**Kick-off: low lifting robot (AGV) for the nonwoven plant**

Our customer makes medical supplies. Operators now push film-wrapped rolls of nonwoven, 610 mm across, from store to machine by hand truck. We will build a battery-driven robot that drives under a loaded carrier, lifts it off its stand, takes it along and sets it down. One carrier comes with each robot.

**Volume and price:** 200 a year; middle of the market.

**Must fit**
- The stands leave a lane 800 mm wide and hold the underside of the carrier's frame 285 mm above the floor. Lift it at least 30 mm clear, within 4 s.
- Turn on the spot within a 1,200 mm circle.
- The carrier must fit a machine bay of 850 x 400 mm, wipe clean and not rust.
- The service hoist takes 250 kg.

**Must do**
- Carry 500 kg, carrier included, with its centre up to 100 mm off the middle in any direction.
- Reach 1.3 m/s fully laden within 3 s, and stop from top speed within 1.2 m.
- Turn the carrier to any heading while the robot stands still, a quarter turn within 2.5 s. Carriers may stand a few degrees askew and must arrive square.
- Work six hours on a charge in a normal shift: laden half of the way, waiting a quarter of the time.
- Keep driving over dips and humps of 5 mm in the floor.

**Surroundings**
- Indoors, dry, sealed concrete, with 2D position codes on the floor.
- No oil may reach the goods.
- People share the aisles: ISO 3691-4 applies, with warning by light and sound.
- Staff must be able to push the robot aside when its battery is flat.

Processes and suppliers are open.

**Design reasoning**

## What 285 mm of headroom leaves

I set the lowered top at 258 mm, 27 mm under the carrier's frame. From the floor up: 25 mm clearance, a 10 mm base plate, 160 mm for the lift, then lift frame, 36 mm slewing ring and 12 mm plate. A 60 mm stroke brings the top to 318 mm.

Load cases, taking the robot as 200 kg with its centre on the lift axis:

- **Driving:** 700 kg at 0.5 m/s² plus 2% rolling drag is 350 + 137 = 487 N, or 24 N m at each 200 mm wheel.
- **Lifting:** 500 kg plus about 45 kg of moving frame, ring and plate is 5.35 kN; I take 5.4 kN.
- **Turning:** 500 kg spread over 840 x 360 mm, 100 mm off centre, has about 40 kg m². Reaching 60°/s in 0.5 s takes 83 N m.

| Choice | Taken | Alternative | Why it loses |
|---|---|---|---|
| Wheel grip | Drive wheel and rear castor on a rocker | Wheels fixed to the chassis | A 5 mm dip leaves a wheel hanging between the castors |
| | | Sprung wheels | Stopping 700 kg from 1.3 m/s in 1.2 m, with 0.1 s of reaction, needs about 550 N, so 1.1 kN of spring at 0.5 grip: over half of the empty robot's weight, always |
| Lift | Crank and four links | Four screw jacks | They must be coupled round an open middle, need end stops and still need guides |
| Turning | Large slewing ring | Central column | It blocks the view of an upward camera |

## Two wheels that keep their grip

Each rocker pivots 165 mm behind its wheel, halfway to the rear castor. The front castors share a beam on a centre pin, 360 mm ahead of the wheels. The chassis therefore stands on three points, and wheel load grows with payload.

The two rocker pivots carry 700 x 360/525 = 480 kg, so each wheel has 120 kg. An off-centre load can take about 100 kg from one rocker: 88 kg sideways and 48 kg lengthwise, added as vectors. Its wheel still has 70 kg and 340 N of grip at 0.5, against 244 N needed.

A 750 W servo through 20:1 gives 2.39 x 20 x 0.85 = 41 N m. At 143 rpm the robot runs at 1.5 m/s. Rubber buffers end the wheel's rise at 3°; hard pads end its drop at 3° too. A wheel can then follow at least 12 mm up or down. A drop of 2° would give only 8 mm, and a wheel in a dip, with the castors before and behind it on humps, needs 10 mm. At full drop the rocker's tail passes 3.5 mm under the electrics shelf.

## Raising 5.4 kN without end stops

A crank with 27 mm throw pushes a 183 mm rod. The rod swings a lever shaft, and two tie rods swing a second one. Knees on 78 mm arms push four links under the lift frame.

At mid-stroke the frame rises 30.4 mm per radian of crank, so the crank needs 5,400 x 0.0304 = 164 N m. The motor gives 2.39 x 101 x 0.8 = 193 N m, and the reducer is rated 220 N m. That leaves 15% for linkage friction, which is thin. The brake holds 3.2 x 101 = 323 N m.

Past its working range the crank can move the frame only about 2 mm lower or 0.5 mm higher, so it needs no hard stops.

The rod pushes hardest at full height: 5,400 x 72/57.7 = 6.7 kN. Its pin rests in the lever and in a second cheek, which cuts bending stress from about 220 to 90 MPa.

The links carry the weight. Two ground 25 mm posts, 276 mm apart, take horizontal force. The turntable brake's 297 N m puts 1.1 kN on each; the bearings are rated 8 kN.

The rod works 40 mm beside the reducer bracket's plane and twists its foot by 6.7 x 40 = 270 N m. Two 8 mm dowels, 74 mm apart, take that as 3.7 kN each.

## Turning the carrier under the eye of a camera

The ring's inner half sits on the lift frame; its toothed outer half carries the plate. A 400 W servo, a 40:1 gearbox and a 28-tooth pinion against 160 teeth could give 220 N m; the driver limits its lasting torque to 150.

Two code cameras stand back to back on the lift axis. One reads the floor through the base plate, the other looks up through a clear window and the plate's 180 mm eye. It reads a field of codes, laser-marked under a plate between the carrier's rails; without them it couldn't tell how the carrier stands. On the stand they are 112 mm from its lens, as far as the floor is from the other's. Nothing is welded to the lift frame, so the ring's seat stays true.

## Power, stopping and moving cables

Six hours from a 48 V, 30 Ah battery allow 1,440/6 = 240 W on average. At 1.3 m/s a mean drag of 88 N takes 88 x 1.3 x 0.75/0.85 = 101 W, and the controls take 24 x 4.5 = 108 W. That leaves 31 W for electrical losses, starts and lifts.

A scanner, two stop buttons and two safety edges act on a safety relay. It cuts drive power and sets all four brakes. A key switch frees the wheel brakes for pushing, and a rescue socket feeds it when the battery is flat.

The wheel brakes could give 2 x 3.2 x 20/0.1 = 1,280 N, but grip limits this to about 1,180 N. From 1.5 m/s that means 0.67 m plus 0.15 m of reaction.

Only three cables reach the lift frame, in loops that open as it rises. The plate has no electrics, so it needs no slip ring. Motor cables run to the drivers with slack for the rockers.

## Pieces for 200 robots a year

This volume favours laser-cut plate over castings. The chassis's upright welded plates locate themselves with tenons in slots of the base plate.

| Pieces | Material | Process and what it asks |
|---|---|---|
| Chassis, rocker arms, castor beam, levers | S355 | Laser, weld; machine seats after welding |
| Lift frame, lift bracket, pivot seats, lugs | S355 | Laser; mill the mating faces as loose plates |
| Axles, rod pin, crank pin | 42CrMo4 | Turn; grind the journals of axles and rod pin |
| Link pins, stub shafts, guide posts | C45 | Turn, induction harden, grind |
| Links, tie rods, connecting rod | S355 | Laser; ream or bore both eyes in one set-up |
| Wheel hubs, crank | C45 | Turn, drill |
| Pinion | 42CrMo4 | Turn, hob, broach, harden |
| Turntable plate | Aluminium 6061 | Laser blank, rout, anodise |
| Skirt | S355, 2.5 mm | Laser, roll, one weld |
| Cover | ABS | Vacuum form; 3° draft |
| Lamp lenses | Polycarbonate | Injection mould; 800 a year |
| Guards, scanner bay, cover tabs | PA12 | Nylon powder printing; no tool |
| Bent brackets, trays | DC01 | Laser, bend |
| Electrics shelves, driver panels | Aluminium 5052 | Laser; bend the panels; tap |
| Carrier | Stainless 304 | Saw tube, laser caps and code plate, weld; close the vents last, then pickle the welds |

Motors, gearboxes, reducer, slewing ring, castors, bushes, battery and controls are bought. The lift's bushes and rod bearings are PTFE-lined and need no oil.

## Building from the middle outwards

1. Weld and machine the chassis. Fit cameras, limit switches, lift drive and lever shafts.
2. Lower the lift frame, with posts and turning drive, into its guides. Screw it to the lugs before the ring covers those screws.
3. Fit ring, rockers, front beam, electrics and skirt.
4. Fit plate, battery and cover last.

For service, four screws free the cover, whose 610 mm opening passes the 600 mm plate. The battery stands 2 mm behind the plate's edge and lifts out past it.

## Check against the brief

| Target | Verdict |
|---|---|
| 800 mm lane, 285 mm high | Met: 726 mm over the cover screws, 258 mm high |
| 30 mm clear of the stand | Met: 35 mm, with 2 mm rubber strips under the carrier |
| Lift within 4 s | To be tested: 2.8 s plus ramps by calculation, but only 15% of the torque is left for friction. That has to be worked out, and the reducer's ratio raised if it takes more |
| 1,200 mm turning circle | Met: 1,063 mm over the stop buttons, 1,114 mm over a carrier 100 mm off centre |
| Carrier in 850 x 400 mm; cleanable | Size met: 840 x 360 mm. The rails must pass 800 mm to rest across the lane, but stay under the bay's 850, which leaves 5 mm at each end. Each end has only 20 mm on its stand, and 10 mm at one corner if the carrier is 3° askew: to be checked against the stands and the robot's placing error. Its steel is all 304, which won't rust in a dry hall once the welds are pickled. Cleaning to be tested; the 5 mm vent under each stainless tube is welded shut last, so that no dirt gets in |
| 250 kg | About 200 kg estimated; weigh the first robot |
| 500 kg, 100 mm off centre | To be tested at full load. Only the rod pin's stress is shown, 90 MPa; levers, links and welds must follow, with the load off centre |
| 1.3 m/s within 3 s | Met: 1.5 m/s top speed, 24 of 41 N m used |
| Stop within 1.2 m | To be tested: 0.8 m centred, about 1.0 m with the load forward |
| Quarter turn within 2.5 s | Met: 90/60 + 0.5 = 2 s |
| Carrier arrives square | To be tested: the upper camera reads the carrier's heading from the code plate between its rails |
| Six hours | Not shown, and to be tested: sum up what must fit in the 31 W left, and take a larger battery if it doesn't. Always laden at full speed, under four |
| 5 mm dips and humps | Met by calculation: 12 mm up or down. The worst mix is a wheel in a dip, the castors before and behind it on humps, and the other rocker wholly in a dip: 10/330 + 7.5/525 is 2.6° of the rocker's 3°. The front beam needs 10/340 + 10/570, or 2.7° of its 3° |
| No oil on the goods | To be tested: the ring's teeth are greased, below the plate |
| ISO 3691-4 | Missed: the scanner must have performance level d, and this one hasn't. Such a scanner is dearer and larger, about 80 x 80 x 95 mm against 50 x 50 x 70. Its place between the castor beam and the nose has to be worked out, with a larger notch, a clear view over the skirt and its top under the carrier. Four corner lamps and a speaker give the warnings; the rest is to be assessed |
| Pushing with a flat battery | Provided for; force to be tested |
| Middle price | Not costed: the parts list has to be priced for 200 robots |

Trade-offs, both still open:

- With the battery at the rear, a 500 kg load more than an estimated 210 mm aft tips the chassis 3° back onto its hard pads and rear castors, with about 8 mm left under its tail. The brief's 100 mm stays clear of this, but nothing in the model checks where the load sits; such a check must be added before release.
- The robot reverses only to dock, and the controller holds it to 0.05 m/s. From 0.2 m/s stopping would take an estimated 32 mm, and the safety edge is only 16 mm deep. From 0.05 m/s it takes 5 mm of reaction and 1 mm of braking, but docking lasts four times as long. The limit isn't safety-rated yet: it needs a speed monitor.

The model that follows doesn't have the safety-rated scanner and its notch, the speed monitor or the check of the load's place yet. I won't release it before it has.

design.py (build123d, millimetres) builds the pieces and their assembly, and ends with product, the parts list, where each made piece names the folder of its shop programs. Its other words: bodies: what moves as one, the first standing still; joins: how the copies of a body hold; joints: a tree, each at 0 in the pose drawn; stops: copies that meet at the end of a range; loops: pins that close a linkage; couples: gears, screws, belts and cables; rolls: how it runs on the floor; cables: drawn only; order: each copy with the way it comes from, and how far; show: about six seconds of the product at work; along: threaded on before the wire is fixed; carries: the load of its use; yearly: how many are made in a year; spec: the ratings, loads, sizes and flows of such a product; turn: leaves its place by turning; drives: what moves each axis; tools: tool points with their payload. Part 1 of 4:

FILE: design.py
"""Under-ride lifting AGV for 500 kg: two driven wheels on rockers, a crank lift and a turntable. +x is forward, +y left."""

import functools
import math
from types import SimpleNamespace as Sizes

from build123d import *


# Skin. The left side mirrors the right; the rear repeats the front's arc, safety edge, low sensor and stop button
LENGTH, WIDTH, HEIGHT = 990, 720, 258
NOSE_R, CORNER_R = 560, 90  # front and rear are arcs in plan
SEAM_Z, SEAM_GAP = 178, 0.3  # the cover meets the skirt here
SKIRT_T = 2.5  # its long sides stand free past the wheels
SKIRT_FLAT = 2  # straight left between two rolled radii
ARCH_L, ARCH_H, ARCH_RAMP = 330, 10, 40  # shallow arch in the skirt at each drive wheel
COVER_DRAFT, COVER_EDGE_R = 3, 10
COVER_T = 3.45  # what forming leaves of a sheet 4 thick
DOME_R, DOME_TOP = 1550, 285  # the cover's top is part of a sphere
OPENING_D = 610
BAY_X, BAY_BACK_W, BAY_FLARE = 422, 90, 27  # scanner notch: back wall, its width, angle of its sides
BAY_T, BAY_LIP, BAY_PLAY, BAY_GLUE = 2.5, 10, 0.2, 0.1
LIGHT_Z, LIGHT_H, LIGHT_SPAN, LIGHT_PROUD = 149, 18, 144, 1.5
LIGHT_RUN = 27.5  # the slot's round ends lie this far past the corner's arc
LENS_T, LENS_RIM, LENS_BOSS_D, LENS_BOSS_PITCH, LENS_BOSS_X, LENS_DRAFT = 2.5, 6, 5.6, 72, 66, 0.8
COVER_SCREW_X, COVER_SCREW_Z = 262, 167
TAB_W, TAB_T, TAB_LOW, TAB_HIGH = 24, 11, 20, 28
STOP_ANGLE, START_ANGLE, BUTTON_Z, BUTTON_HOLE = -27.5, 12, 146, 22.3  # angles on the nose's arc; IEC 60947 hole
SERVICE = {"Reset button": -22.5, "Rescue socket": 22.5, "Brake release switch": 27.5}  # on the rear arc
EYE_W, EYE_H, EYE_Z = 60, 24, 108  # window of the low obstacle sensor
SOCKET_W, SOCKET_H, SOCKET_Z, SOCKET_PITCH = 76, 34, 148, 96  # charge socket in the rear
EDGE_ANGLE, EDGE_Z, EDGE_H, EDGE_DEPTH = 28, 56, 48, 16  # safety edge
EDGE_SCREW_ANGLES, EDGE_LEAD_ANGLE = (-24, -6, 6, 24), -20
FOOT_X, FOOT_ANGLES = 220, {0: 15.5, 180: 11.5}  # angles that carry the skirt: at its sides, front and rear
FOOT_W, FOOT_T, FOOT_H, FOOT_L, FOOT_HOLE = 30, 2, 28, 26, 17

# Chassis
CLEARANCE, BASE_T, BASE_INSET = 25, 10, 4
DECK = CLEARANCE + BASE_T
WEB_T, WEB_Y = 12, 166
WEB_REAR, WEB_FRONT, WEB_TOP, WEB_MID, WEB_LOW = -428, 275, 120, 85, 22
BULKHEAD_H = 80
RIB_H, NOSE_RIB_Y, NOSE_RIB_X, NOSE_RIB_L = 20, 82, 170, 245
OUTRIGGER_X, OUTRIGGER_L = -108, 160
TENON_L, TENON_H, TENON_PLAY = 50, 8, 0.2  # each welded plate stands with its tenons in slots of the base plate
WEB_TENONS, BULKHEAD_TENONS, RIB_TENON = (-215, 20, 215), (-100, 100), 45
SPOT_DEPTH, SPOT_RIM, SPOT_R = 0.5, 4, 9  # milled pads; those of the deck are cut after welding
REAR_EYE_X, FRONT_EYE = -413, (312, 272)  # lifting eyes, under the cover
WELL_D, FLOOR_EYE_D = 152, 90  # openings for the castors and the floor camera
WHEEL_SLOT_L, WHEEL_SLOT_Y = 184, 262
SPEAKER_AT, SPEAKER_PITCH, SOUND_HOLE_D, SOUND_R = (120, 50), 53, 10, 21

# Running gear
WHEEL_D, WHEEL_W, TRACK = 200, 50, 640
AXLE_Z = WHEEL_D / 2
HUB_D, HUB_RECESS_D, HUB_WEB_Z, HUB_WEB_T, HUB_PILOT_D, HUB_PCD = 160, 142, 7, 14, 25, 46
HUB_HOLE_D, HUB_HOLE_PCD = 24, 100
ARM_T, ARM_Y, ARM_BOSS_R, ARM_NOSE = 20, 280, 62, 128
ARM_TOP, ARM_GRIP, ARM_RELIEF = 42, 58, 6  # its tail is welded to the castor's pad between two threads, and clears them
PIVOT_X, MOTOR_TILT = -165, 3
ROCK_UP, ROCK_DOWN = 3, 3  # the wheel rises or drops 13 between the castors
BEAM_X, SWAY = 360, 3
REAR_CASTOR, FRONT_CASTOR = (-330, 250), (BEAM_X, 170)
CASTOR_H, CASTOR_D, CASTOR_TRAIL, CASTOR_PLATE_T = 100, 75, 25, 4
PAD_W, PAD_T, PAD_HOLES, CASTOR_PLATE = 100, 15, (80, 80), (100, 100)
SEAT_T, SEAT_R, SEAT_L, SEAT_FOOT, SEAT_PITCH, SEAT_DOWEL_PITCH = 20, 20, 78, 16, 58, 26
ROCKER_SEATS_Y, BEAM_SEAT_X = (230, 320), 30
AXLE_D, AXLE_SEAT_D, JOURNAL_L = 36, 32, 20
BUFFER_D, BUFFER_TOP_D, BUFFER_H = 25, 20, 30
ROCKER_BUFFER_X, BEAM_BUFFER_Y = -232, 58
ROCKER_STOP_X, ROCKER_STOP_H = 110, 12  # a hard stop under the arm's nose: on it a tail-heavy chassis stands on the rear castors

# Fits
PIN_D, BUSH_D, BUSH_L, BUSH_FLANGE = 20, 23, 15, 1.5
RUN, PRESS, LEAD = 0.04, 0.04, 0.5  # play of a journal, interference of a pressed seat, lead-in
END_PLAY = 1  # along a pin or shaft, between faces that are rolled or placed by welding
ROD_SEAT_D, DOWEL_6, DOWEL_8 = 34.96, 5.98, 7.98  # reamed or bored for a bought part that is pressed in
JOURNAL_D, PIN_PRESS_D, AXLE_PRESS_D = PIN_D - RUN, PIN_D + PRESS, AXLE_SEAT_D + PRESS + 0.02
CLEAR = {3: 3.4, 4: 4.5, 5: 5.5, 6: 6.6, 8: 9, 10: 11}  # ISO 273 medium
WIDE_4, WIDE_5 = 5, 6  # M4 and M5 clearance in bent sheet and plastics
COARSE = {6: 7, 8: 10}  # ISO 273 coarse, where a piece finds its own place before it is tightened
CAP_SEATS = {6: (12, 7), 8: (15, 9)}  # counterbores for those screws
PITCH = {3: 0.5, 4: 0.7, 5: 0.8, 6: 1, 8: 1.25, 10: 1.5, 12: 1, 22: 1.5}
TAP_DRILL = {3: 2.5, 4: 3.3, 5: 4.2, 6: 5, 8: 6.8, 10: 8.5}
SUNK = {5: 11.2, 6: 13.44, 8: 17.92}  # ISO 10642 heads
CLIP = {20: Sizes(t=1.2, groove=19, slot=1.3, lug=4, b=2.6, hole=2, wide=4, gap=3.6), 16: Sizes(t=1, groove=15.2, slot=1.1, lug=3.7, b=2.2, hole=1.7, wide=3.4, gap=3.3)}  # DIN 471

# Lift
STROKE, PAYLOAD = 60, 500
LEVER_T, LEVER_Y, LEVER_Z, KNEE_ARM, TOP_ARM, ARM_SPREAD, LEVER_BOSS_R, EYE_R = 20, 122, 90, 78, 70, 95, 34, 20
KNEE_X = 135  # the four links stand at plus and minus this
TUBE_D, TUBE_END_D, TUBE_BORE, WELD_PLAY = 38, 36, 22, 0.4  # the levers stand against the shoulders of the tube's ends
CHEEK_T, CHEEK_Y, CHEEK_BOSS_R, SHIM_D, SHIM_T = 12, 71, 30, 28, 2  # the rod's pin rests in the lever and in a second cheek
STUB_FLANGE_D, STUB_FLANGE_T, STUB_PCD, STUB_SEAT_D, STUB_INSET = 55, 5, 38, 25, 2
LINK_T, LINK_L, LINK_W, COLLAR_D, COLLAR_T, PIN_TIP = 15, 112, 26, 26, 2, 4
LUG_H, LUG_W, LUG_R, LUG_PITCH, LUG_TAP = 24, 56, EYE_R, 36, 17
CRANK_AT, CRANK_THROW, CRANK_D, CRANK_T, CRANK_PCD, CRANK_PILOT_D, CRANK_SEAT = (238, 122), 27, 100, 22, 78, 20, 9
ROD_L, ROD_T, ROD_EYE_R, ROD_Y = 183, 12, 27, 86
BALL_OD, BALL_D, BALL_W = 35, 29, 16  # GE20C
BRACKET_T, BRACKET_R, REDUCER_PILOT_D, REDUCER_PCD = 15, 74, 120, 133
BRACKET_FOOT, BRACKET_SCREWS_X, BRACKET_DOWELS_X, BRACKET_TAP = 132, (-54, -20, 20, 54), (-37, 37), 18
BRACKET_DOWEL_D, BRACKET_DOWEL_DEPTH = 8.1, 13  # the rod works beside the bracket's plane and twists its foot, so its dowels are stout and stand far apart
HOOD_H, HOOD_EAR_R, HOOD_SCREW_ANGLES, HOOD_MOUTH = 61, 7, (90, -30), (115, 222)  # the crank's guard; the rod works in its mouth
GUIDE_X, GUIDE_Y = -36, 138  # two posts under the lift frame take all its horizontal forces and the turntable's torque
POST_D, POST_L, POST_FLANGE_D, POST_FLANGE_T, POST_PCD, POST_ROOT_R = 25, 126, 56, 10, 40, 2
SLEEVE_D, SLEEVE_L, SLEEVE_FLANGE_T, SLEEVE_PITCH = 40, 50, 8, 58  # the posts' bearings
LEDGE_L, LEDGE_IN, LEDGE_T, LEDGE_HOLE, LEDGE_TENON = 84, 110, 12, 30, 30  # the brackets that carry them
FRAME_T, FRAME_W, FRAME_R, FRAME_EYE_D, FRAME_TAIL_W, FRAME_TAIL_L = 15, 344, 60, 190, 124, 42
RING_SEAT_D = 336  # it is milled into the frame's top, as are the pads into its underside
WINDOW_D, WINDOW_T, WINDOW_PCD, WINDOW_EAR_R = 202, 5, 224, 9  # it closes the frame's opening over the carrier camera
SWITCH_Y, SWITCH_GAP, SWITCH_L, SWITCH_HOLE, TARGET_ARM = -92, 1.5, 60, 12.5, 52

# Turntable
PLATE_D, PLATE_T, PLATE_EYE_D, PLATE_EDGE = 600, 12, 180, 1
PLATE_HOLES = ((215, -94), (248, -84))  # radius and angle of the tapped holes for fixtures, four of each
MODULE, RING_TEETH, PINION_TEETH, PRESSURE_ANGLE, BACKLASH = 2.5, 160, 28, 20, 0.08
RING_ID, RING_RACE_D, RING_H, RING_STEP, RING_INNER_PCD, RING_OUTER_PCD, RING_BOLTS = 270, 330, 30, 6, 296, 364, 8
PINION_W, PINION_RISE, PINION_BORE, KEY_W, KEY_TO = 24, 4, 16, 5, 10.3
ZERO_R, ZERO_ANGLE = 113, 225
GUARD_GAP, GUARD_T, GUARD_H, GUARD_EAR_Y, GUARD_EAR_T = 3, 3, 33, 53, 4

# Bought drives
SERVO_750 = Sizes(frame=80, long=145, pilot=70, pcd=90, bolt=6, shaft=19, reach=35, key=6, flange=8)
SERVO_400 = Sizes(frame=60, long=130, pilot=50, pcd=70, bolt=5, shaft=14, reach=30, key=5, flange=7)
DRIVE_BOX = Sizes(side=90, deep=88, pilot=80, high=10, bolt=8, square=72, drop=45, face=95, spindle=66, servo=SERVO_750, ratio=20)
TURN_BOX = Sizes(side=74, deep=74, pilot=50, high=8, bolt=6, square=56, drop=38, face=72, spindle=22, servo=SERVO_400, ratio=40)
REDUCER = Sizes(flange=145, flange_t=12, body=116, deep=63, out=18, ratio=101)

# Electrics
BRIDGE_T, BRIDGE_W, BRIDGE_H, BRIDGE_SPAN, BRIDGE_FOOT, BRIDGE_PITCH, OPTIC_PITCH = 3, 36, 118, 116, 30, 154, 64
SCANNER_X = 452
SHEET_T, SHEET_R = 5, 8  # aluminium that carries and cools the electrics
PANEL_X, PANEL_Y, PANEL_L, PANEL_H, PANEL_FOOT, PANEL_SCREW_Y, PANEL_SCREW_PITCH = 210, 274, 150, 167, 56, 47, 110
TRIM_X, TRIM_L, TRIM_H, TRIM_T = 222, 120, 8, 1.5  # on the panel's top edge, under the motor cables
DRIVER, DRIVER_PITCH, DRIVER_Z, DRIVER_EAR = (66, 100, 34), 74, 86, 13
SHELF_X, SHELF_L, SHELF_W, SHELF_CUT, SHELF_SCREWS_X = -345, 250, 170, 45, (-325, -240, -160)
EAR_T, EAR = 3, 7  # mounting ears of the bought boxes; their holes stand this far from the box
CONTROLLER, CONTROLLER_AT = (96, 110, 38), (-272, 245)
SUPPLY = {  # size and place of each unit on the right shelf
    "converter": ((90, 50, 26), (-180, -298)),
    "relay": ((90, 40, 44), (-180, -246)),
    "branches": ((90, 26, 28), (-180, -198)),
    "contactor": ((46, 44, 34), (-282, -262)),
    "pre-charge": ((40, 24, 20), (-271, -308)),
    "fuse": ((56, 26, 26), (-292, -198)),
}
IO_BOARD, IO_AT, IO_INSET, STANDOFF_H = (80, 130), (-165, 252), 4.5, 8
ROOF_T, ROOF_EAVES, ROOF_POST_H = 2, 8, 45  # it keeps what falls through the turntable's gap off the board
IO_PLUGS = {"supply": (-30, 46), "controller": (-30, 24), **{f"switch {k}": (-30, 16 - 20 * k) for k in (1, 2, 3)}, **{f"light {k}": (30, 60 - 24 * k) for k in (1, 2, 3, 4)}}
LIGHT_BOARD, BOARD_T = (96, 22), 1.6
BATTERY, BATTERY_X = (146, 304, 160), -375  # it lifts out behind the turntable
BATTERY_PLAY, BATTERY_STOP_L = 2, 120
HANDLE_AT, HANDLE_L, HANDLE_H, HANDLE_D = (24, 58), 108, 38, 8  # two bails, folded flat into the lid
STRAP_W, STRAP_T, STRAP_FOOT, STRAP_SINK = 36, 2, 24, 6
FOAM, FOAM_SQUEEZED = (30, 260, 6), 4
SWITCH_BRACKET_W, SWITCH_BRACKET_H, SWITCH_BRACKET_FOOT, SWITCH_SCREW_PITCH = 44, 92, 34, 26
TRAY_X, TRAY_L, TRAY_W, TRAY_H, TRAY_T = 21, 278, 68, 26, 2  # a cable tray bridges each drive, from the shelf to the drivers' panel
TRAY_POST_X, TRAY_POST_PITCH, TRAY_POST_H, TRAY_BOLT_X, TRAY_BOLT_Z = -106, 32, 20, 150, 14
SADDLE_W, SADDLE_H, SADDLE_T, SADDLE_DEEP, SADDLE_FOOT = 48, 26, 2, 10, 32
SADDLES = [(-258, -85, 0), (-258, 85, 0), (-205, -35, 90), (-62, -35, -90), (60, -35, 90), (160, -35, 90), (255, -35, -90)]  # x, y, way of the foot; none is near the lift's knees
GRIPS = {"turn motor": (6, -102, 78, -1), "turn encoder": (5, -102, 87, 1), "zero switch": (4, -98, -80, -1)}  # P-clips that end the lift's loops: cable, x, y, side of the screw
GRIP_T, GRIP_DEEP, GRIP_FOOT = 1.5, 10, 9

# Carrier and its load
CARRIER_L, CARRIER_W, BOX_W, BOX_H, BOX_T, BOX_R, VENT_D = 840, 360, 50, 100, 2, 4, 5  # it rests across a lane of 800 and fits a bay of 850
CARRIER_CROSS_X = (-345, 150)  # the cross tubes, the front one under the roll
CARRIER_AT, CARRIER_YAW = (-18, 33), -3
VENT_X, STRIP = 300, (420, 40, 2)  # a rubber strip under each rail grips the plate
CODE_PLATE_L, CODE_PLATE_T, CODE_PLATE_RISE = 160, 3, 18  # it lies this far above the rails' underside
ROLL_AT = (30, 35)


def sin(degrees):
    return math.sin(math.radians(degrees))


def cos(degrees):
    return math.cos(math.radians(degrees))


def polar(r, degrees, centre=(0, 0)):
    return centre[0] + r * cos(degrees), centre[1] + r * sin(degrees)


def circle_of(pcd, count, start=0):
    return [polar(pcd / 2, start + 360 * k / count) for k in range(count)]


def corners(a, b, centre=(0, 0)):
    return [(centre[0] + i * a / 2, centre[1] + j * b / 2) for j in (1, -1) for i in (1, -1)]


def heading(a, b):
    return math.degrees(math.atan2(b[1] - a[1], b[0] - a[0]))


def elbow(a, ra, b, rb):
    """The joint of two links ra and rb long that start at a and b; it lies to the left of the way from a to b."""
    d = math.dist(a, b)
    return polar(ra, heading(a, b) + math.degrees(math.acos((ra**2 + d**2 - rb**2) / (2 * ra * d))), a)


def heel(reach, swing, high=BUFFER_H, d=BUFFER_TOP_D):
    """How far under its pivot an arm's edge lies, so that it meets a buffer at that reach after that swing."""
    return (AXLE_Z - DECK - high) * cos(swing) - (reach + d / 2) * sin(swing)


# Sizes that follow from those above
SIDES = (1, -1)
NOSE_X = LENGTH / 2 - NOSE_R  # centre of the front arc
CORNER_Y = WIDTH / 2 - CORNER_R
NOSE_ANGLE = math.degrees(math.asin(CORNER_Y / (NOSE_R - CORNER_R)))
CORNER_X = NOSE_X + (NOSE_R - CORNER_R) * cos(NOSE_ANGLE)
LIGHT_ANGLE = (90 + NOSE_ANGLE) / 2
SKIRT_TOP = SEAM_Z - SEAM_GAP
WEB_IN, WEB_OUT = WEB_Y - WEB_T / 2, WEB_Y + WEB_T / 2
SHELF_Z = DECK + WEB_TOP
TRAY_Y, TRAY_Z = PANEL_Y - TRAY_W / 2, SHELF_Z + SHEET_T + TRAY_POST_H
BULKHEAD_X, BATTERY_STOP_X = (BATTERY_X + s * (BATTERY[0] / 2 + BATTERY_PLAY + WEB_T / 2) for s in SIDES)
LEVER_SWING = math.degrees(math.asin(STROKE / 2 / KNEE_ARM))
KNEE_Z = LEVER_Z - STROKE / 2
KNEES_X = (KNEE_X, -KNEE_X)
LEVERS_X = [x - KNEE_ARM * cos(LEVER_SWING) for x in KNEES_X]
TOPS = [polar(TOP_ARM, ARM_SPREAD - LEVER_SWING, (x, LEVER_Z)) for x in LEVERS_X]
SWITCH_X, TARGET_Z = polar(TARGET_ARM, -LEVER_SWING, (LEVERS_X[1], LEVER_Z))
TOP_RAISED = polar(TOP_ARM, ARM_SPREAD + LEVER_SWING, (LEVERS_X[0], LEVER_Z))
CRANK_PIN = elbow(TOPS[0], ROD_L, CRANK_AT, CRANK_THROW)
CRANK_ANGLE = heading(CRANK_AT, CRANK_PIN)
CRANK_SWEEP = round(heading(CRANK_AT, elbow(TOP_RAISED, ROD_L, CRANK_AT, CRANK_THROW)) - CRANK_ANGLE)
LINK_Y = LEVER_Y + LEVER_T / 2 + COLLAR_T + (LINK_T + END_PLAY) / 2
TIE_Y = 2 * LEVER_Y - LINK_Y
LUG_Z = KNEE_Z + LINK_L
FRAME_Z = LUG_Z + LUG_H
RING_Z = FRAME_Z + FRAME_T - 2 * SPOT_DEPTH
FRAME_LOW, FRAME_TOP = FRAME_Z - SPOT_DEPTH, RING_Z + SPOT_DEPTH
PLATE_Z = HEIGHT - PLATE_T
CRANK_Y = ROD_Y - BALL_W / 2 - CRANK_T
REDUCER_Y = CRANK_Y - REDUCER.out
TUBE_L = 2 * (WEB_IN - STUB_INSET - BUSH_FLANGE) - END_PLAY
LEVER_IN, LEVER_OUT = LEVER_Y - LEVER_T / 2, LEVER_Y + LEVER_T / 2
BRACKET_Y, PAD_Z = REDUCER_Y + BRACKET_T / 2, DECK - SPOT_DEPTH
LEDGE_Z = DECK + WEB_MID
PINION_X = -MODULE * (RING_TEETH + PINION_TEETH) / 2
ROCKER_AXLE_L = ROCKER_SEATS_Y[1] - ROCKER_SEATS_Y[0] - SEAT_T - 2 * BUSH_FLANGE - END_PLAY
BEAM_AXLE_L = 2 * BEAM_SEAT_X - SEAT_T - 2 * BUSH_FLANGE - END_PLAY
ROCKER_AXLE_Y = sum(ROCKER_SEATS_Y) / 2
ROCKER_SHOULDER = ARM_Y - ARM_T / 2 - ROCKER_AXLE_Y  # from the axle's middle
WHEEL_IN = (TRACK - WHEEL_W) / 2
DRIVE_FLANGE = WHEEL_IN + HUB_WEB_Z - (ARM_Y - ARM_T / 2)  # the output flange stands this far out of the gearbox
STRAP_H = DECK + BATTERY[2] - STRAP_SINK + FOAM_SQUEEZED + STRAP_T - SHELF_Z
STRAP_SPAN = BATTERY[1] + 2 * STRAP_T + 1

# Places that several pieces share, in plan
CASTORS = [(x, s * y) for x, y in (REAR_CASTOR, FRONT_CASTOR) for s in SIDES]
SEATS = [(PIVOT_X, s * y, 0) for s in SIDES for y in ROCKER_SEATS_Y] + [(BEAM_X + s * BEAM_SEAT_X, 0, 90) for s in (-1, 1)]  # x, y, way of the foot
SEAT_SCREWS = [polar(s * SEAT_PITCH / 2, a, (x, y)) for x, y, a in SEATS for s in SIDES]
SEAT_DOWELS = [polar(s * SEAT_DOWEL_PITCH / 2, a, (x, y)) for x, y, a in SEATS for s in SIDES]
BRACKET_SCREWS, BRACKET_DOWELS = ([(CRANK_AT[0] + x, BRACKET_Y) for x in xs] for xs in (BRACKET_SCREWS_X, BRACKET_DOWELS_X))
SPOTS = [(x, y, *((SEAT_T, SEAT_L) if a else (SEAT_L, SEAT_T))) for x, y, a in SEATS] + [(CRANK_AT[0], BRACKET_Y, BRACKET_FOOT, BRACKET_T)]  # x, y, and the foot that stands there
MORTISES = [(x, s * WEB_Y, 0) for s in SIDES for x in WEB_TENONS] + [(BULKHEAD_X, y, 90) for y in BULKHEAD_TENONS] + [(BATTERY_STOP_X, 0, 90)]  # x, y, way
MORTISES += [m for s in SIDES for m in ((NOSE_RIB_X + RIB_TENON, s * NOSE_RIB_Y, 0), (OUTRIGGER_X, s * (WEB_OUT + RIB_TENON), 90))]
BUFFERS = [(ROCKER_BUFFER_X, s * ARM_Y) for s in SIDES] + [(BEAM_X, s * BEAM_BUFFER_Y) for s in SIDES]
ROCKER_STOPS = [(ROCKER_STOP_X, s * ARM_Y) for s in SIDES]
FRONT_EYES = [(FRONT_EYE[0], s * FRONT_EYE[1]) for s in SIDES]
GUIDES = [(GUIDE_X, s * GUIDE_Y) for s in SIDES]
POST_TAPS, SLEEVE_SCREWS = circle_of(POST_PCD, 4, 45), [(s * SLEEVE_PITCH / 2, 0) for s in SIDES]
POST_SCREWS = [(x + dx, y + dy) for x, y in GUIDES for dx, dy in POST_TAPS]
LUG_SCREWS = [(x + e * LUG_PITCH / 2, s * LEVER_Y) for x in KNEES_X for s in SIDES for e in SIDES]
FEET = [(e * FOOT_X, s * (WIDTH / 2 - SKIRT_T), 90 * s) for e in SIDES for s in SIDES]  # x, y, outward
FEET += [(*polar(NOSE_R - SKIRT_T - 0.2, a + t, polar(NOSE_X, t)), a + t) for t, angle in FOOT_ANGLES.items() for a in (angle, -angle)]
FOOT_SCREWS = [polar(-FOOT_HOLE, a, (x, y)) for x, y, a in FEET]
BRIDGE_SCREWS = [p for x in (0, SCANNER_X) for p in corners(BRIDGE_W / 2, BRIDGE_PITCH, (x, 0))]
PANEL_SCREWS = corners(PANEL_SCREW_PITCH, 2 * (PANEL_Y + PANEL_SCREW_Y), (PANEL_X, 0))
SWITCH_SCREW_Y = SWITCH_BRACKET_FOOT - 10
SWITCH_SCREWS = [(SWITCH_X + s * SWITCH_SCREW_PITCH / 2, SWITCH_Y + SWITCH_SCREW_Y) for s in SIDES]
SPEAKER_SCREWS = corners(SPEAKER_PITCH, SPEAKER_PITCH, SPEAKER_AT)
IO_HOLES = corners(IO_BOARD[0] - 2 * IO_INSET, IO_BOARD[1] - 2 * IO_INSET)
RING_DOWELS = circle_of(RING_INNER_PCD, 2)
RING_SCREWS = circle_of(RING_INNER_PCD, RING_BOLTS, 180 / RING_BOLTS)
PLATE_SCREWS = circle_of(RING_OUTER_PCD, RING_BOLTS)
TURN_SCREWS = corners(TURN_BOX.square, TURN_BOX.square, (PINION_X, 0))
FRAME_SPOTS = [(x, s * LEVER_Y, LUG_W, LEVER_T) for x in KNEES_X for s in SIDES] + [(x, y, POST_FLANGE_D, POST_FLANGE_D) for x, y in GUIDES] + [(PINION_X, 0, TURN_BOX.side, TURN_BOX.side)]
WINDOW_SCREWS = circle_of(WINDOW_PCD, 3, ZERO_ANGLE + 180)
GUARD_SCREWS = [(PINION_X, s * GUARD_EAR_Y) for s in SIDES]
TRAY_POSTS = {side: [(TRAY_POST_X, side * TRAY_Y + s * TRAY_POST_PITCH / 2) for s in SIDES] for side in SIDES}
SADDLE_SCREWS = [polar(SADDLE_FOOT, way, (x, y)) for x, y, way in SADDLES]
GRIP_SCREWS = [(x, y + side * GRIP_FOOT) for d, x, y, side in GRIPS.values()]
ZERO_AT = polar(ZERO_R, ZERO_ANGLE)
PLATE_TAPS = [p for r, a in PLATE_HOLES for p in circle_of(2 * r, 4, a)] + [ZERO_AT]
DRIVE_BOLTS = circle_of(DRIVE_BOX.square * math.sqrt(2), 4, 45 + MOTOR_TILT)

LOW = (Align.CENTER, Align.CENTER, Align.MIN)
HIGH = (Align.CENTER, Align.CENTER, Align.MAX)


def ears(size, at=(0, 0)):
    return [(at[0] + s * (size[0] / 2 + EAR), at[1]) for s in SIDES]


DRIVER_EARS = [(0, e * (DRIVER[1] / 2 + DRIVER_EAR)) for e in SIDES]
DRIVER_SCREWS = [(s * DRIVER_PITCH / 2, DRIVER_Z + up) for s in (-1, 1) for _, up in DRIVER_EARS]
CONTROLLER_SCREWS = corners(CONTROLLER[0] + 2 * EAR, CONTROLLER[1] - 30, CONTROLLER_AT)
SUPPLY_SCREWS = [p for size, at in SUPPLY.values() for p in ears(size, at)]
IO_POSTS = [(IO_AT[0] + x, IO_AT[1] + y) for x, y in IO_HOLES]


# ---------------------------------------------------------------- sketches that several pieces share


def plan(out=0.0):
    """The body's outline from above, grown by out."""
    corner = [polar(CORNER_R + out, a, (CORNER_X, CORNER_Y)) for a in (NOSE_ANGLE, LIGHT_ANGLE, 90)]
    with BuildSketch() as outline:
        with BuildLine():
            for end in SIDES:
                for side in SIDES:
                    ThreePointArc(*[(end * x, side * y) for x, y in corner])
                ThreePointArc((end * corner[0][0], corner[0][1]), (end * (LENGTH / 2 + out), 0), (end * corner[0][0], -corner[0][1]))
                Line((CORNER_X, end * corner[2][1]), (-CORNER_X, end * corner[2][1]))
        make_face()
    return outline.sketch


def rounded(*points):
    """A polygon; a third number rounds that corner."""
    with BuildSketch() as shape:
        with BuildLine():
            Polyline(*[p[:2] for p in points], close=True)
        make_face()
        for x, y, r in (p for p in points if len(p) > 2):
            fillet(shape.vertices().sort_by_distance((x, y, 0))[0], r)
    return shape.sketch


def blade(r0, r1, long, way=0):
    """Two round ends joined by their tangents; the first lies at the origin."""
    lean, tip = math.degrees(math.acos((r0 - r1) / long)), polar(long, way)
    with BuildSketch() as shape:
        with BuildLine():
            ThreePointArc(polar(r0, way + lean), polar(-r0, way), polar(r0, way - lean))
            Line(polar(r0, way - lean), polar(r1, way - lean, tip))
            ThreePointArc(polar(r1, way - lean, tip), polar(r1, way, tip), polar(r1, way + lean, tip))
            Line(polar(r1, way + lean, tip), polar(r0, way + lean))
        make_face()
    return shape.sketch


def gear(teeth, start=0):
    """Involute spur teeth, the first at the angle start."""
    pitch = MODULE * teeth / 2
    base, root, tip = pitch * cos(PRESSURE_ANGLE), pitch - 1.25 * MODULE, pitch + MODULE
    roll = lambda r: math.degrees(math.sqrt(r**2 - base**2) / base - math.acos(base / r))
    half = lambda r: 90 / teeth - math.degrees(BACKLASH / 2 / pitch) + roll(pitch) - roll(max(r, base))
    edges = []
    for k in range(teeth):
        a = start + 360 * k / teeth
        edges += [Edge.make_three_point_arc(*[polar(r, a + s * half(r)) for r in (root, pitch, tip)]) for s in SIDES]
        edges.append(Edge.make_line(polar(tip, a - half(tip)), polar(tip, a + half(tip))))
        edges.append(Edge.make_line(polar(root, a + half(root)), polar(root, a + 360 / teeth - half(root))))
    return Face(Wire(edges))


def angle_section(t, r, foot, high):
    """Sheet with one bend of radius r: the heel at the origin, the foot along +x."""
    return rounded((0, 0, r + t), (foot, 0), (foot, t), (t, t, r), (t, high), (0, high))


def hat_section(t, span, high, foot):
    """Sheet with four bends of radius t; span is measured outside the legs."""
    a = span / 2
    half = [(a - t, high - t, t), (a - t, 0, 2 * t), (a + foot, 0), (a + foot, t), (a, t, t), (a, high, 2 * t)]
    return rounded(*half, *[(-p[0], *p[1:]) for p in reversed(half)])


def turned(*points):
    """A solid of revolution about z from its radii and heights."""
    with BuildPart() as part:
        with BuildSketch(Plane.XZ):
            add(rounded(*points))
        revolve(axis=Axis.Z)
    return part.part


def shaft(profile):
    return turned((0, profile[0][1]), *profile, (0, profile[-1][1]))


def plate_of(outline, t, holes=(), seats=()):
    """A flat piece with through holes, given as diameter and places. Seats are holes with a lead-in at each mouth."""
    with BuildPart() as part:
        extrude(outline, amount=t, dir=(0, 0, 1))
        for d, places in holes:
            with Locations(*places):
                Cylinder(d / 2, t, align=LOW, mode=Mode.SUBTRACT)
        for d, places in seats:
            bore = shaft([(d / 2 + LEAD, 0), (d / 2, LEAD), (d / 2, t - LEAD), (d / 2 + LEAD, t)])
            with Locations(*places):
                add(bore, mode=Mode.SUBTRACT)
    return part.part


def tenoned(outline, places):
    """An outline that stands on y = 0, with tenons at those x."""
    with BuildSketch() as shape:
        add(outline)
        with Locations(*[(x, 0) for x in places]):
            Rectangle(TENON_L, TENON_H, align=(Align.CENTER, Align.MAX))
    return shape.sketch


def on_nose(angle, z, end=0, out=0.0):
    """A place on the front (end 0) or rear (180) of the skirt: z points outward and y up."""
    way = angle + end
    return Location(Plane((*polar(NOSE_R + out, way, polar(NOSE_X, end)), z), x_dir=(-sin(way), cos(way), 0), z_dir=(cos(way), sin(way), 0)))


def nose_body(out):
    """What lies inside the skirt's outer face, grown by out, as seen from a place on the nose."""
    with BuildPart() as body:
        with Locations((0, 0, -NOSE_R)):
            Cylinder(NOSE_R + out, 200, rotation=(90, 0, 0))
    return body.part


# ---------------------------------------------------------------- skin


@functools.cache
def cover_body(wall=0.0, below=0.0, edge=COVER_EDGE_R):
    """The cover as a solid, less wall all round, from below under the seam."""
    foot = plan(below * math.tan(math.radians(COVER_DRAFT)) - wall)
    with BuildPart() as body:
        with BuildSketch(Plane.XY.offset(SEAM_Z - below)):
            add(foot)
        extrude(amount=DOME_TOP - SEAM_Z + below + 5, taper=COVER_DRAFT)
        with BuildSketch(Plane.XZ):
            with BuildLine():
                crown = CenterArc((0, DOME_TOP - DOME_R), DOME_R - wall, 70, 20)
                Polyline(crown @ 1, (0, 0), ((crown @ 0).X, 0), crown @ 0)
            make_face()
        revolve(axis=Axis.Z, mode=Mode.INTERSECT)
        dome = body.faces().sort_by(Axis.Z)[-1]
        fillet([e for e in dome.edges() if e.length > 1 and max((e @ t).Z for t in (0, 1)) < HEIGHT], edge - wall)
    return body.part


def bay_plan(out=0.0):
    """The scanner notch from above, grown by out; it runs on past the nose."""
    slope, far = math.tan(math.radians(BAY_FLARE)), LENGTH / 2 + 15
    half = lambda x: BAY_BACK_W / 2 + (x - BAY_X) * slope + out / cos(BAY_FLARE)
    back = BAY_X - out
    return rounded((back, -half(back), 6 + out), (far, -half(far)), (far, half(far)), (back, half(back), 6 + out))


def make_cover():
    with BuildPart() as cover:
        add(cover_body())
        add(cover_body(COVER_T, 5), mode=Mode.SUBTRACT)
        Cylinder(OPENING_D / 2, 2 * HEIGHT, align=LOW, mode=Mode.SUBTRACT)
        extrude(bay_plan(BAY_T + BAY_PLAY), amount=HEIGHT, dir=(0, 0, 1), mode=Mode.SUBTRACT)
    return cover.part


def make_scanner_bay():
    with BuildPart() as lip:  # bonded under the cover
        extrude(bay_plan(BAY_LIP), amount=HEIGHT, dir=(0, 0, 1))
        add(cover_body(COVER_T + BAY_GLUE, edge=COVER_EDGE_R + 1.5), mode=Mode.INTERSECT)
        add(cover_body(COVER_T + BAY_GLUE + BAY_T, 5, COVER_EDGE_R + 1.5), mode=Mode.SUBTRACT)
    with BuildPart() as bay:
        extrude(bay_plan(BAY_T), amount=HEIGHT, dir=(0, 0, 1))
        add(cover_body(), mode=Mode.INTERSECT)
        add(lip.part)
        with BuildSketch(Plane.XY.offset(SEAM_Z + BAY_T)):
            add(bay_plan())
        extrude(amount=HEIGHT, dir=(0, 0, 1), mode=Mode.SUBTRACT)
        with BuildSketch(Plane.XY.offset(SEAM_Z)):  # the scanner's foot stands through the floor
            with Locations((SCANNER_X, 0)):
                RectangleRounded(53, 53, 5)
        extrude(amount=BAY_T, mode=Mode.SUBTRACT)
    return bay.part


def make_cover_tab():  # bonded inside the cover, it hangs inside the skirt; x is outward
    step, lean = -COVER_T - 0.1, TAB_HIGH * math.tan(math.radians(COVER_DRAFT))
    with BuildPart() as tab:
        with BuildSketch(Plane.XZ):
            add(rounded((-SKIRT_T - 2, -TAB_LOW), (-SKIRT_T, 3 - TAB_LOW), (-SKIRT_T, -0.5), (step, -0.5), (step, 0), (step - lean, TAB_HIGH), (step - lean - 3, TAB_HIGH), (-SKIRT_T - TAB_T, 0), (-SKIRT_T - TAB_T, -TAB_LOW)))
        extrude(amount=TAB_W / 2, both=True)
        with Locations((0, 0, COVER_SCREW_Z - SEAM_Z)):
            Cylinder(3, 4 * TAB_T, rotation=(0, 90, 0), mode=Mode.SUBTRACT)  # M5 heat-set insert
    return tab.part


SKIRT_HOLES = [(BUTTON_HOLE, STOP_ANGLE, BUTTON_Z, end) for end in (0, 180)] + [(BUTTON_HOLE, START_ANGLE, BUTTON_Z, 0)]  # diameter, angle, height, end
SKIRT_HOLES += [(BUTTON_HOLE, a, BUTTON_Z, 180) for a in SERVICE.values()]
SKIRT_HOLES += [(CLEAR[5], a, EDGE_Z, end) for end in (0, 180) for a in EDGE_SCREW_ANGLES]
SKIRT_HOLES += [(10, EDGE_LEAD_ANGLE, EDGE_Z, end) for end in (0, 180)]
SKIRT_WINDOWS, WINDOW_R = (*[(EYE_W + 1, EYE_H + 1, EYE_Z, end) for end in (0, 180)], (SOCKET_W + 1, SOCKET_H + 1, SOCKET_Z, 180)), 4.5
LIGHT_SLOT_H = LIGHT_H + 1
SOCKET_ANGLE = math.degrees(SOCKET_PITCH / 2 / NOSE_R)
SKIRT_HOLES += [(CLEAR[5], s * SOCKET_ANGLE, SOCKET_Z, 180) for s in SIDES]


def light_slot():
    """What the slot of the front left light takes out of the skirt."""
    past = NOSE_ANGLE - math.degrees(LIGHT_RUN / NOSE_R)
    ends = [Location(Plane((CORNER_X - LIGHT_RUN, WIDTH / 2, LIGHT_Z), z_dir=(0, 1, 0))), on_nose(past, LIGHT_Z)]
    with BuildPart() as slot:
        with BuildSketch(Plane.XY.offset(LIGHT_Z)):
            add(rounded(polar(NOSE_R - 20, past, (NOSE_X, 0)), polar(NOSE_R + 60, past, (NOSE_X, 0)), (CORNER_X + 60, WIDTH), (CORNER_X - LIGHT_RUN, WIDTH), (CORNER_X - LIGHT_RUN, WIDTH / 2 - 40)))
        extrude(amount=LIGHT_SLOT_H / 2, both=True)
        with Locations(*ends):
            Cylinder(LIGHT_SLOT_H / 2, 12)
    return slot.part


def make_skirt():
    slot = light_slot()
    with BuildPart() as skirt:
        with BuildSketch(Plane.XY.offset(DECK)):
            add(plan())
            add(plan(-SKIRT_T), mode=Mode.SUBTRACT)
        extrude(amount=SKIRT_TOP - DECK)
        with BuildSketch(Plane.XZ):
            with Locations((0, DECK)):
                Polygon((-ARCH_L / 2 - ARCH_RAMP, 0), (ARCH_L / 2 + ARCH_RAMP, 0), (ARCH_L / 2, ARCH_H), (-ARCH_L / 2, ARCH_H), align=None)
        extrude(amount=WIDTH, both=True, mode=Mode.SUBTRACT)
        for pair in (slot, slot.mirror(Plane.XZ)):
            with Locations(Rot(0, 0, 0), Rot(0, 0, 180)):
                add(pair, mode=Mode.SUBTRACT)
        for d, angle, z, end in SKIRT_HOLES:
            with Locations(on_nose(angle, z, end)):
                Cylinder(d / 2, 10, mode=Mode.SUBTRACT)
        with Locations(*[(e * COVER_SCREW_X, 0, COVER_SCREW_Z) for e in SIDES]):
            Cylinder(CLEAR[5] / 2, 2 * WIDTH, rotation=(90, 0, 0), mode=Mode.SUBTRACT)
        for w, h, z, end in SKIRT_WINDOWS:
            with BuildSketch(Plane(on_nose(0, z, end))):
                RectangleRounded(w, h, WINDOW_R)
            extrude(amount=6, both=True, mode=Mode.SUBTRACT)
    return skirt.part


def make_skirt_foot():  # spot welded inside the skirt; x is inward
    with BuildPart() as foot:
        with BuildSketch(Plane.XZ):
            add(angle_section(FOOT_T, FOOT_T, FOOT_L, FOOT_H))
        extrude(amount=FOOT_W / 2, both=True)
        with Locations((FOOT_HOLE, 0)):
            Hole(WIDE_5 / 2)
    return foot.part


@functools.cache
def corner_body(out):
    """What lies inside the skirt's outer face, grown by out, as seen from the centre of the front left corner; x is the corner's middle line."""
    with BuildPart() as body:
        with BuildSketch():
            with Locations(Rot(0, 0, -LIGHT_ANGLE) * Pos(-CORNER_X, -CORNER_Y)):
                add(plan(out))
        extrude(amount=LIGHT_H * 3, both=True)
    return body.part


def lens_step(grow, outer, inner, draft=LENS_DRAFT):
    """A strip grow larger than the light all round, between two levels of the skirt."""
    with BuildPart() as step:
        with BuildSketch(Plane.YZ.offset(CORNER_R / 2)):
            SlotOverall(LIGHT_SPAN + 2 * grow, LIGHT_H + 2 * grow)
        extrude(amount=CORNER_R / 2 + 10, taper=draft)
        add(corner_body(outer), mode=Mode.INTERSECT)
        add(corner_body(inner), mode=Mode.SUBTRACT)
    return step.part


LENS_RIM_OUT = -SKIRT_T - 0.1  # the rim is bonded inside the skirt
LENS_RIM_IN = LENS_RIM_OUT - LENS_T


def make_lens():
    with BuildPart() as bosses:  # they carry the light board
        with Locations(*[Location((LENS_BOSS_X, s * LENS_BOSS_PITCH / 2, 0), (0, 90, 0)) for s in SIDES]):
            Cone(LENS_BOSS_D / 2, LENS_BOSS_D / 2 + 0.3, 24, align=LOW)
            Cone(1.2, 0.95, 24, align=LOW, mode=Mode.SUBTRACT)
        add(corner_body(0), mode=Mode.INTERSECT)
    with BuildPart() as lens:
        add(lens_step(0.4, LIGHT_PROUD, LENS_RIM_IN))
        add(lens_step(LENS_RIM, LENS_RIM_OUT, LENS_RIM_IN, -LENS_DRAFT))
        add(lens_step(-LENS_T, LIGHT_PROUD - LENS_T, LENS_RIM_IN - 1), mode=Mode.SUBTRACT)
        add(bosses.part)
    return lens.part


def make_turntable_plate():
    with BuildPart() as plate:
        Cylinder(PLATE_D / 2, PLATE_T, align=LOW)
        Hole(PLATE_EYE_D / 2)  # for the carrier camera
        chamfer(plate.edges().filter_by(GeomType.CIRCLE).group_by(Axis.Z)[-1], PLATE_EDGE)
        with Locations(*[(x, y, PLATE_T) for x, y in PLATE_SCREWS]):
            CounterSinkHole(CLEAR[8] / 2, SUNK[8] / 2, counter_sink_angle=90)
        with Locations(*PLATE_TAPS):
            Hole(3)  # M6
    return plate.part


# ---------------------------------------------------------------- chassis

BASE_TAPS = {8: SEAT_SCREWS + FRONT_EYES, 6: BUFFERS + ROCKER_STOPS, 5: FOOT_SCREWS + BRIDGE_SCREWS + PANEL_SCREWS + SWITCH_SCREWS, 4: SPEAKER_SCREWS + SADDLE_SCREWS + GRIP_SCREWS}


def base_outline():
    with BuildSketch() as outline:
        add(plan(-BASE_INSET))
        with Locations(*[(0, s * (WHEEL_SLOT_Y + 100)) for s in SIDES]):
            RectangleRounded(WHEEL_SLOT_L, 200, 12, mode=Mode.SUBTRACT)
        fillet(outline.vertices().filter_by(lambda v: abs(v.X) < WHEEL_SLOT_L and abs(v.Y) > WIDTH / 2 - 10), 6)
        with Locations(*[Location((x, y, 0), way) for x, y, way in MORTISES]):
            Rectangle(TENON_L + 2 * TENON_PLAY, WEB_T + 2 * TENON_PLAY, mode=Mode.SUBTRACT)
    return outline.sketch


def pads(spots):
    with BuildSketch() as shape:
        for x, y, long, wide in spots:
            with Locations((x, y)):
                RectangleRounded(long + 2 * SPOT_RIM, wide + 2 * SPOT_RIM, SPOT_R)
    return shape.sketch


def make_base_plate():
    sound = [SPEAKER_AT] + [polar(SOUND_R, 60 * k, SPEAKER_AT) for k in range(6)]
    with BuildPart() as base:
        add(plate_of(base_outline(), BASE_T, [(WELL_D, CASTORS), (FLOOR_EYE_D, [(0, 0)]), (SOUND_HOLE_D, sound), (DOWEL_6, SEAT_DOWELS), (DOWEL_8, BRACKET_DOWELS), *BASE_TAPS.items()]))
        with Locations(*[Location((x, y, 0), (180, 0, 0)) for x, y in BRACKET_SCREWS]):
            CounterSinkHole(CLEAR[8] / 2, SUNK[8] / 2, counter_sink_angle=90)
        with BuildSketch(Plane.XY.offset(BASE_T)):
            add(pads(SPOTS))
        extrude(amount=-SPOT_DEPTH, mode=Mode.SUBTRACT)
    return base.part


STUBS = [(x, LEVER_Z - DECK) for x in LEVERS_X]
STUB_TAPS = [polar(STUB_PCD / 2, 45 + 90 * k, p) for p in STUBS for k in range(4)]
WEB_EDGE_TAPS = [(x, 5, 14) for x in (BATTERY_X, *SHELF_SCREWS_X)] + [(REAR_EYE_X, 8, 16)]  # x, thread, depth: battery strap, shelf, lifting eye
TAP_RUN = 4  # drilled under a blind thread


def blind_tap(d, deep):
    """A thread that starts at z = 0 and runs up, and its drilled end."""
    return shaft([(d / 2, 0), (d / 2, deep), (TAP_DRILL[d] / 2, deep), (TAP_DRILL[d] / 2, deep + TAP_RUN)])


def web_outline():
    with BuildSketch() as outline:
        add(rounded((WEB_REAR, 0), (WEB_FRONT, 0), (WEB_FRONT, WEB_LOW, 10), (165, WEB_LOW, 30), (105, WEB_MID, 20), (-92, WEB_MID, 20), (-127, WEB_TOP, 10), (WEB_REAR, WEB_TOP, 4)))
        with Locations((-60, WEB_MID / 2), (-352, WEB_TOP / 2)):
            SlotOverall(90, 36, mode=Mode.SUBTRACT)
        with Locations((GUIDE_X, WEB_MID)):  # it locates the guide's bracket
            Rectangle(LEDGE_TENON, TENON_H, align=(Align.CENTER, Align.MIN))
    return tenoned(outline.sketch, WEB_TENONS)


def make_side_web():
    with BuildPart() as web:
        add(plate_of(web_outline(), WEB_T, [(5, STUB_TAPS)], [(STUB_SEAT_D, STUBS)]))
        for x, d, deep in WEB_EDGE_TAPS:
            tap = blind_tap(d, deep)
            with Locations(Location((x, WEB_TOP, WEB_T / 2), (90, 0, 0))):
                add(tap, mode=Mode.SUBTRACT)
    return web.part


def make_bulkhead():
    with BuildSketch() as outline:
        Rectangle(2 * WEB_IN, BULKHEAD_H, align=(Align.CENTER, Align.MIN))
        with Locations(*[(s * WEB_IN / 2, BULKHEAD_H / 2) for s in SIDES]):
            SlotOverall(110, 36, mode=Mode.SUBTRACT)
    return plate_of(tenoned(outline.sketch, BULKHEAD_TENONS), WEB_T)


def make_battery_stop():  # the battery stands between it and the bulkhead
    return plate_of(tenoned(rounded((-BATTERY_STOP_L / 2, 0), (BATTERY_STOP_L / 2, 0), (BATTERY_STOP_L / 2, RIB_H, 6), (-BATTERY_STOP_L / 2, RIB_H, 6)), [0]), WEB_T)


def rib(long):
    return plate_of(tenoned(rounded((0, 0), (long, 0), (long, RIB_H / 3), (long - RIB_H, RIB_H, 10), (0, RIB_H)), [RIB_TENON]), WEB_T)


def make_nose_rib():
    return rib(NOSE_RIB_L)


def make_outrigger():
    return rib(OUTRIGGER_L)


REDUCER_SCREWS, HOOD_SCREWS = circle_of(REDUCER_PCD, 6), [polar(REDUCER_PCD / 2, a) for a in HOOD_SCREW_ANGLES]
BRACKET_H = CRANK_AT[1] - PAD_Z


def bracket_outline(stock=0.0):
    with BuildSketch() as outline:
        Circle(BRACKET_R)
        Rectangle(BRACKET_FOOT, BRACKET_H + stock, align=(Align.CENTER, Align.MAX))
    return outline.sketch


def dowel_hole(d, deep):
    return shaft([(d / 2 + LEAD, 0), (d / 2, LEAD), (d / 2, deep)])


def make_lift_bracket():  # it is screwed and dowelled to a milled pad, so it is finished as a loose plate
    with BuildPart() as bracket:
        add(plate_of(bracket_outline(), BRACKET_T, [(6, REDUCER_SCREWS), (5, HOOD_SCREWS)], [(REDUCER_PILOT_D, [(0, 0)])]))
        for xs, hole in ((BRACKET_SCREWS_X, blind_tap(8, BRACKET_TAP)), (BRACKET_DOWELS_X, dowel_hole(BRACKET_DOWEL_D, BRACKET_DOWEL_DEPTH))):
            with Locations(*[Location((x, -BRACKET_H, BRACKET_T / 2), (-90, 0, 0)) for x in xs]):
                add(hole, mode=Mode.SUBTRACT)
    return bracket.part


# ---------------------------------------------------------------- running gear

SEAT_H, SEAT_DOWEL_D, SEAT_DOWEL_DEPTH = AXLE_Z - PAD_Z, 6.1, 9


def seat_outline():
    with BuildSketch() as outline:
        half = [(SEAT_L / 2, -SEAT_H), (SEAT_L / 2, SEAT_FOOT - SEAT_H, 2), (SEAT_R, SEAT_FOOT - SEAT_H, 2), (SEAT_R, 0)]
        add(rounded(*half, *[(-p[0], *p[1:]) for p in reversed(half)]))
        Circle(SEAT_R)
    return outline.sketch


def make_pivot_seat():
    with BuildPart() as seat:
        add(plate_of(seat_outline(), SEAT_T, seats=[(BUSH_D, [(0, 0)])]))
        for pitch, hole in ((SEAT_PITCH, shaft([(CLEAR[8] / 2, 0), (CLEAR[8] / 2, SEAT_FOOT)])), (SEAT_DOWEL_PITCH, dowel_hole(SEAT_DOWEL_D, SEAT_DOWEL_DEPTH))):
            with Locations(*[Location((s * pitch / 2, -SEAT_H, SEAT_T / 2), (-90, 0, 0)) for s in SIDES]):
                add(hole, mode=Mode.SUBTRACT)
    return seat.part


PAD_TOP = CASTOR_H + PAD_T - AXLE_Z  # above the pivots


def arm_outline():
    tail, grip, past = REAR_CASTOR[0] - ARM_GRIP / 2, REAR_CASTOR[0] + ARM_GRIP / 2, REAR_CASTOR[0] + PAD_W / 2 + ARM_RELIEF
    rear, front = heel(PIVOT_X - ROCKER_BUFFER_X, ROCK_UP), heel(ROCKER_STOP_X - PIVOT_X, ROCK_DOWN, ROCKER_STOP_H, BUFFER_D)
    under = [(tail, PAD_TOP), (grip, PAD_TOP), (grip, PAD_TOP + ARM_RELIEF, 5), (past, PAD_TOP + ARM_RELIEF, 8), (ROCKER_BUFFER_X - 20, -rear, 8), (-95, -rear, 60), (0, -45), (0, -front), (ARM_NOSE, -front, 3)]
    with BuildSketch() as outline:
        add(rounded(*under, (ARM_NOSE, -18, 8), (0, 45), (0, 55), (PIVOT_X, ARM_TOP, 200), (tail, ARM_TOP, 12)))
        Circle(ARM_BOSS_R)
        fillet(outline.vertices().filter_by(lambda v: abs(math.hypot(v.X, v.Y) - ARM_BOSS_R) < 0.01), 8)
    return outline.sketch


def make_rocker_arm():
    return plate_of(arm_outline(), ARM_T, [(CLEAR[8], DRIVE_BOLTS)], [(DRIVE_BOX.pilot, [(0, 0)]), (AXLE_SEAT_D, [(PIVOT_X, 0)])])


def make_castor_beam():
    tip, low = FRONT_CASTOR[1] + PAD_W / 2 - 8, heel(BEAM_BUFFER_Y, SWAY)
    half = [(BEAM_BUFFER_Y + 18, -low, 8), (tip - PAD_W, PAD_TOP, 8), (tip, PAD_TOP), (tip, PAD_TOP + 18, 8), (70, 42, 100)]
    return plate_of(rounded(*half, *[(-p[0], *p[1:]) for p in reversed(half)]), ARM_T, seats=[(AXLE_SEAT_D, [(0, 0)])])


def make_castor_pad():
    with BuildSketch() as outline:
        RectangleRounded(PAD_W, PAD_W, 8)
    return plate_of(outline.sketch, PAD_T, [(8, corners(*PAD_HOLES))])


def axle_profile(long, shoulder):
    """Radii and heights of an axle: a journal at each end, and the seat that is pressed into the arm as far as the shoulder."""
    j, seat, a = JOURNAL_D / 2, AXLE_PRESS_D / 2, long / 2
    tip, land = a + JOURNAL_L, shoulder + ARM_T + 1
    return [(j - 1, -tip), (j, 1 - tip), (j, -a), (AXLE_D / 2 - LEAD, -a), (AXLE_D / 2, LEAD - a), (AXLE_D / 2, shoulder), (seat, shoulder), (seat, land), (seat - 0.5, land + 2), (seat - 0.5, a), (j, a), (j, tip - 1), (j - 1, tip)]


ROCKER_AXLE, BEAM_AXLE = axle_profile(ROCKER_AXLE_L, ROCKER_SHOULDER), axle_profile(BEAM_AXLE_L, -ARM_T / 2)

def make_rocker_axle():
    return shaft(ROCKER_AXLE)


def make_beam_axle():
    return shaft(BEAM_AXLE)


HUB_SCREWS, HUB_JACKS, HUB_HOLES = circle_of(HUB_PCD, 6), circle_of(HUB_PCD, 2, 90), circle_of(HUB_HOLE_PCD, 6, 30)
HUB_R = HUB_D / 2 - 0.03  # under the coat that bonds the tread


def make_wheel_hub():
    recess, web, pilot = HUB_RECESS_D / 2, HUB_WEB_Z + HUB_WEB_T, HUB_PILOT_D / 2
    with BuildPart() as hub:
        add(turned((pilot + LEAD, HUB_WEB_Z), (recess, HUB_WEB_Z, 1), (recess, 0), (HUB_R - LEAD, 0), (HUB_R, LEAD), (HUB_R, WHEEL_W - LEAD), (HUB_R - LEAD, WHEEL_W), (recess, WHEEL_W), (recess, web, 1), (pilot, web), (pilot, HUB_WEB_Z + LEAD)))
        for d, places in ((CLEAR[8], HUB_SCREWS), (6, HUB_JACKS), (HUB_HOLE_D, HUB_HOLES)):
            with Locations(*places):
                Hole(d / 2)
    return hub.part


# ---------------------------------------------------------------- lift

LEVER_PINS = [(KNEE_ARM, 0), polar(TOP_ARM, ARM_SPREAD)]


def make_lift_lever():
    with BuildSketch() as outline:
        add(blade(LEVER_BOSS_R, EYE_R, KNEE_ARM))
        add(blade(LEVER_BOSS_R, EYE_R, TOP_ARM, ARM_SPREAD))
        fillet(outline.vertices().sort_by_distance((*polar(LEVER_BOSS_R * 1.3, ARM_SPREAD / 2), 0))[0], 25)
    return plate_of(outline.sketch, LEVER_T, [(TUBE_END_D + WELD_PLAY, [(0, 0)]), (6, [(TARGET_ARM, 0)])], [(PIN_D, LEVER_PINS)])  # M6 for the switches' target


def make_rod_cheek():
    return plate_of(blade(CHEEK_BOSS_R, EYE_R, TOP_ARM), CHEEK_T, [(TUBE_D + WELD_PLAY, [(0, 0)])], [(PIN_D, [(TOP_ARM, 0)])])


BUSH_SEAT_L = 18
TUBE_END = [(TUBE_END_D / 2 - LEAD, TUBE_L / 2), (TUBE_END_D / 2, TUBE_L / 2 - LEAD), (TUBE_END_D / 2, LEVER_IN), (TUBE_D / 2, LEVER_IN)]


def make_torque_tube():
    half = [(TUBE_BORE / 2, TUBE_L / 2 - BUSH_SEAT_L), (BUSH_D / 2, TUBE_L / 2 - BUSH_SEAT_L), (BUSH_D / 2, TUBE_L / 2 - LEAD), (BUSH_D / 2 + LEAD, TUBE_L / 2), *TUBE_END]
    return turned(*half, *[(r, -z) for r, z in reversed(half)])


STUB_SEAT_L = WEB_T + STUB_INSET  # its shoulder stands inside the web, and takes the tube's thrust
STUB_L, STUB_SEAT_R = STUB_SEAT_L + BUSH_FLANGE + BUSH_L + 2, (STUB_SEAT_D - RUN) / 2
STUB = [(JOURNAL_D / 2 - 1, -STUB_L), (JOURNAL_D / 2, 1 - STUB_L), (JOURNAL_D / 2, -STUB_SEAT_L), (STUB_SEAT_R, -STUB_SEAT_L), (STUB_SEAT_R, 0), (STUB_FLANGE_D / 2, 0), (STUB_FLANGE_D / 2, STUB_FLANGE_T - LEAD), (STUB_FLANGE_D / 2 - LEAD, STUB_FLANGE_T)]
STUB_SCREWS = circle_of(STUB_PCD, 4, 45)


def make_stub_shaft():
    with BuildPart() as stub:
        add(shaft(STUB))
        with Locations(*[(x, y, STUB_FLANGE_T) for x, y in STUB_SCREWS]):
            CounterSinkHole(CLEAR[5] / 2, SUNK[5] / 2, counter_sink_angle=90)
    return stub.part


def clip_end(d, at):
    """Radii and heights from a circlip's groove to the tip."""
    r, clip = (d - RUN) / 2, CLIP[d]
    return [(r, at), (clip.groove / 2, at), (clip.groove / 2, at + clip.slot), (r, at + clip.slot), (r, at + PIN_TIP - LEAD), (r - LEAD, at + PIN_TIP)]


LINK_JOURNAL, ROD_GRIP, PIN_HEAD, PRESS_R = LINK_T + END_PLAY, LEVER_OUT - CHEEK_Y + CHEEK_T / 2 + END_PLAY, 3, PIN_PRESS_D / 2
# A link pin is pressed into a lever or lug as far as its collar, the rod's pin as far as its head; that face is z = 0.
LINK_PIN = [(PRESS_R - 0.5, 0.5 - LEVER_T), (PRESS_R, 2 - LEVER_T), (PRESS_R, 0), (COLLAR_D / 2, 0), (COLLAR_D / 2, COLLAR_T), (JOURNAL_D / 2, COLLAR_T), *clip_end(PIN_D, COLLAR_T + LINK_JOURNAL)]
ROD_PIN = [(COLLAR_D / 2 - LEAD, -PIN_HEAD), (COLLAR_D / 2, LEAD - PIN_HEAD), (COLLAR_D / 2, 0), (PRESS_R, 0), (PRESS_R, LEVER_T - 2), (JOURNAL_D / 2, LEVER_T - 2), *clip_end(PIN_D, ROD_GRIP)]


def make_link_pin():
    return shaft(LINK_PIN)
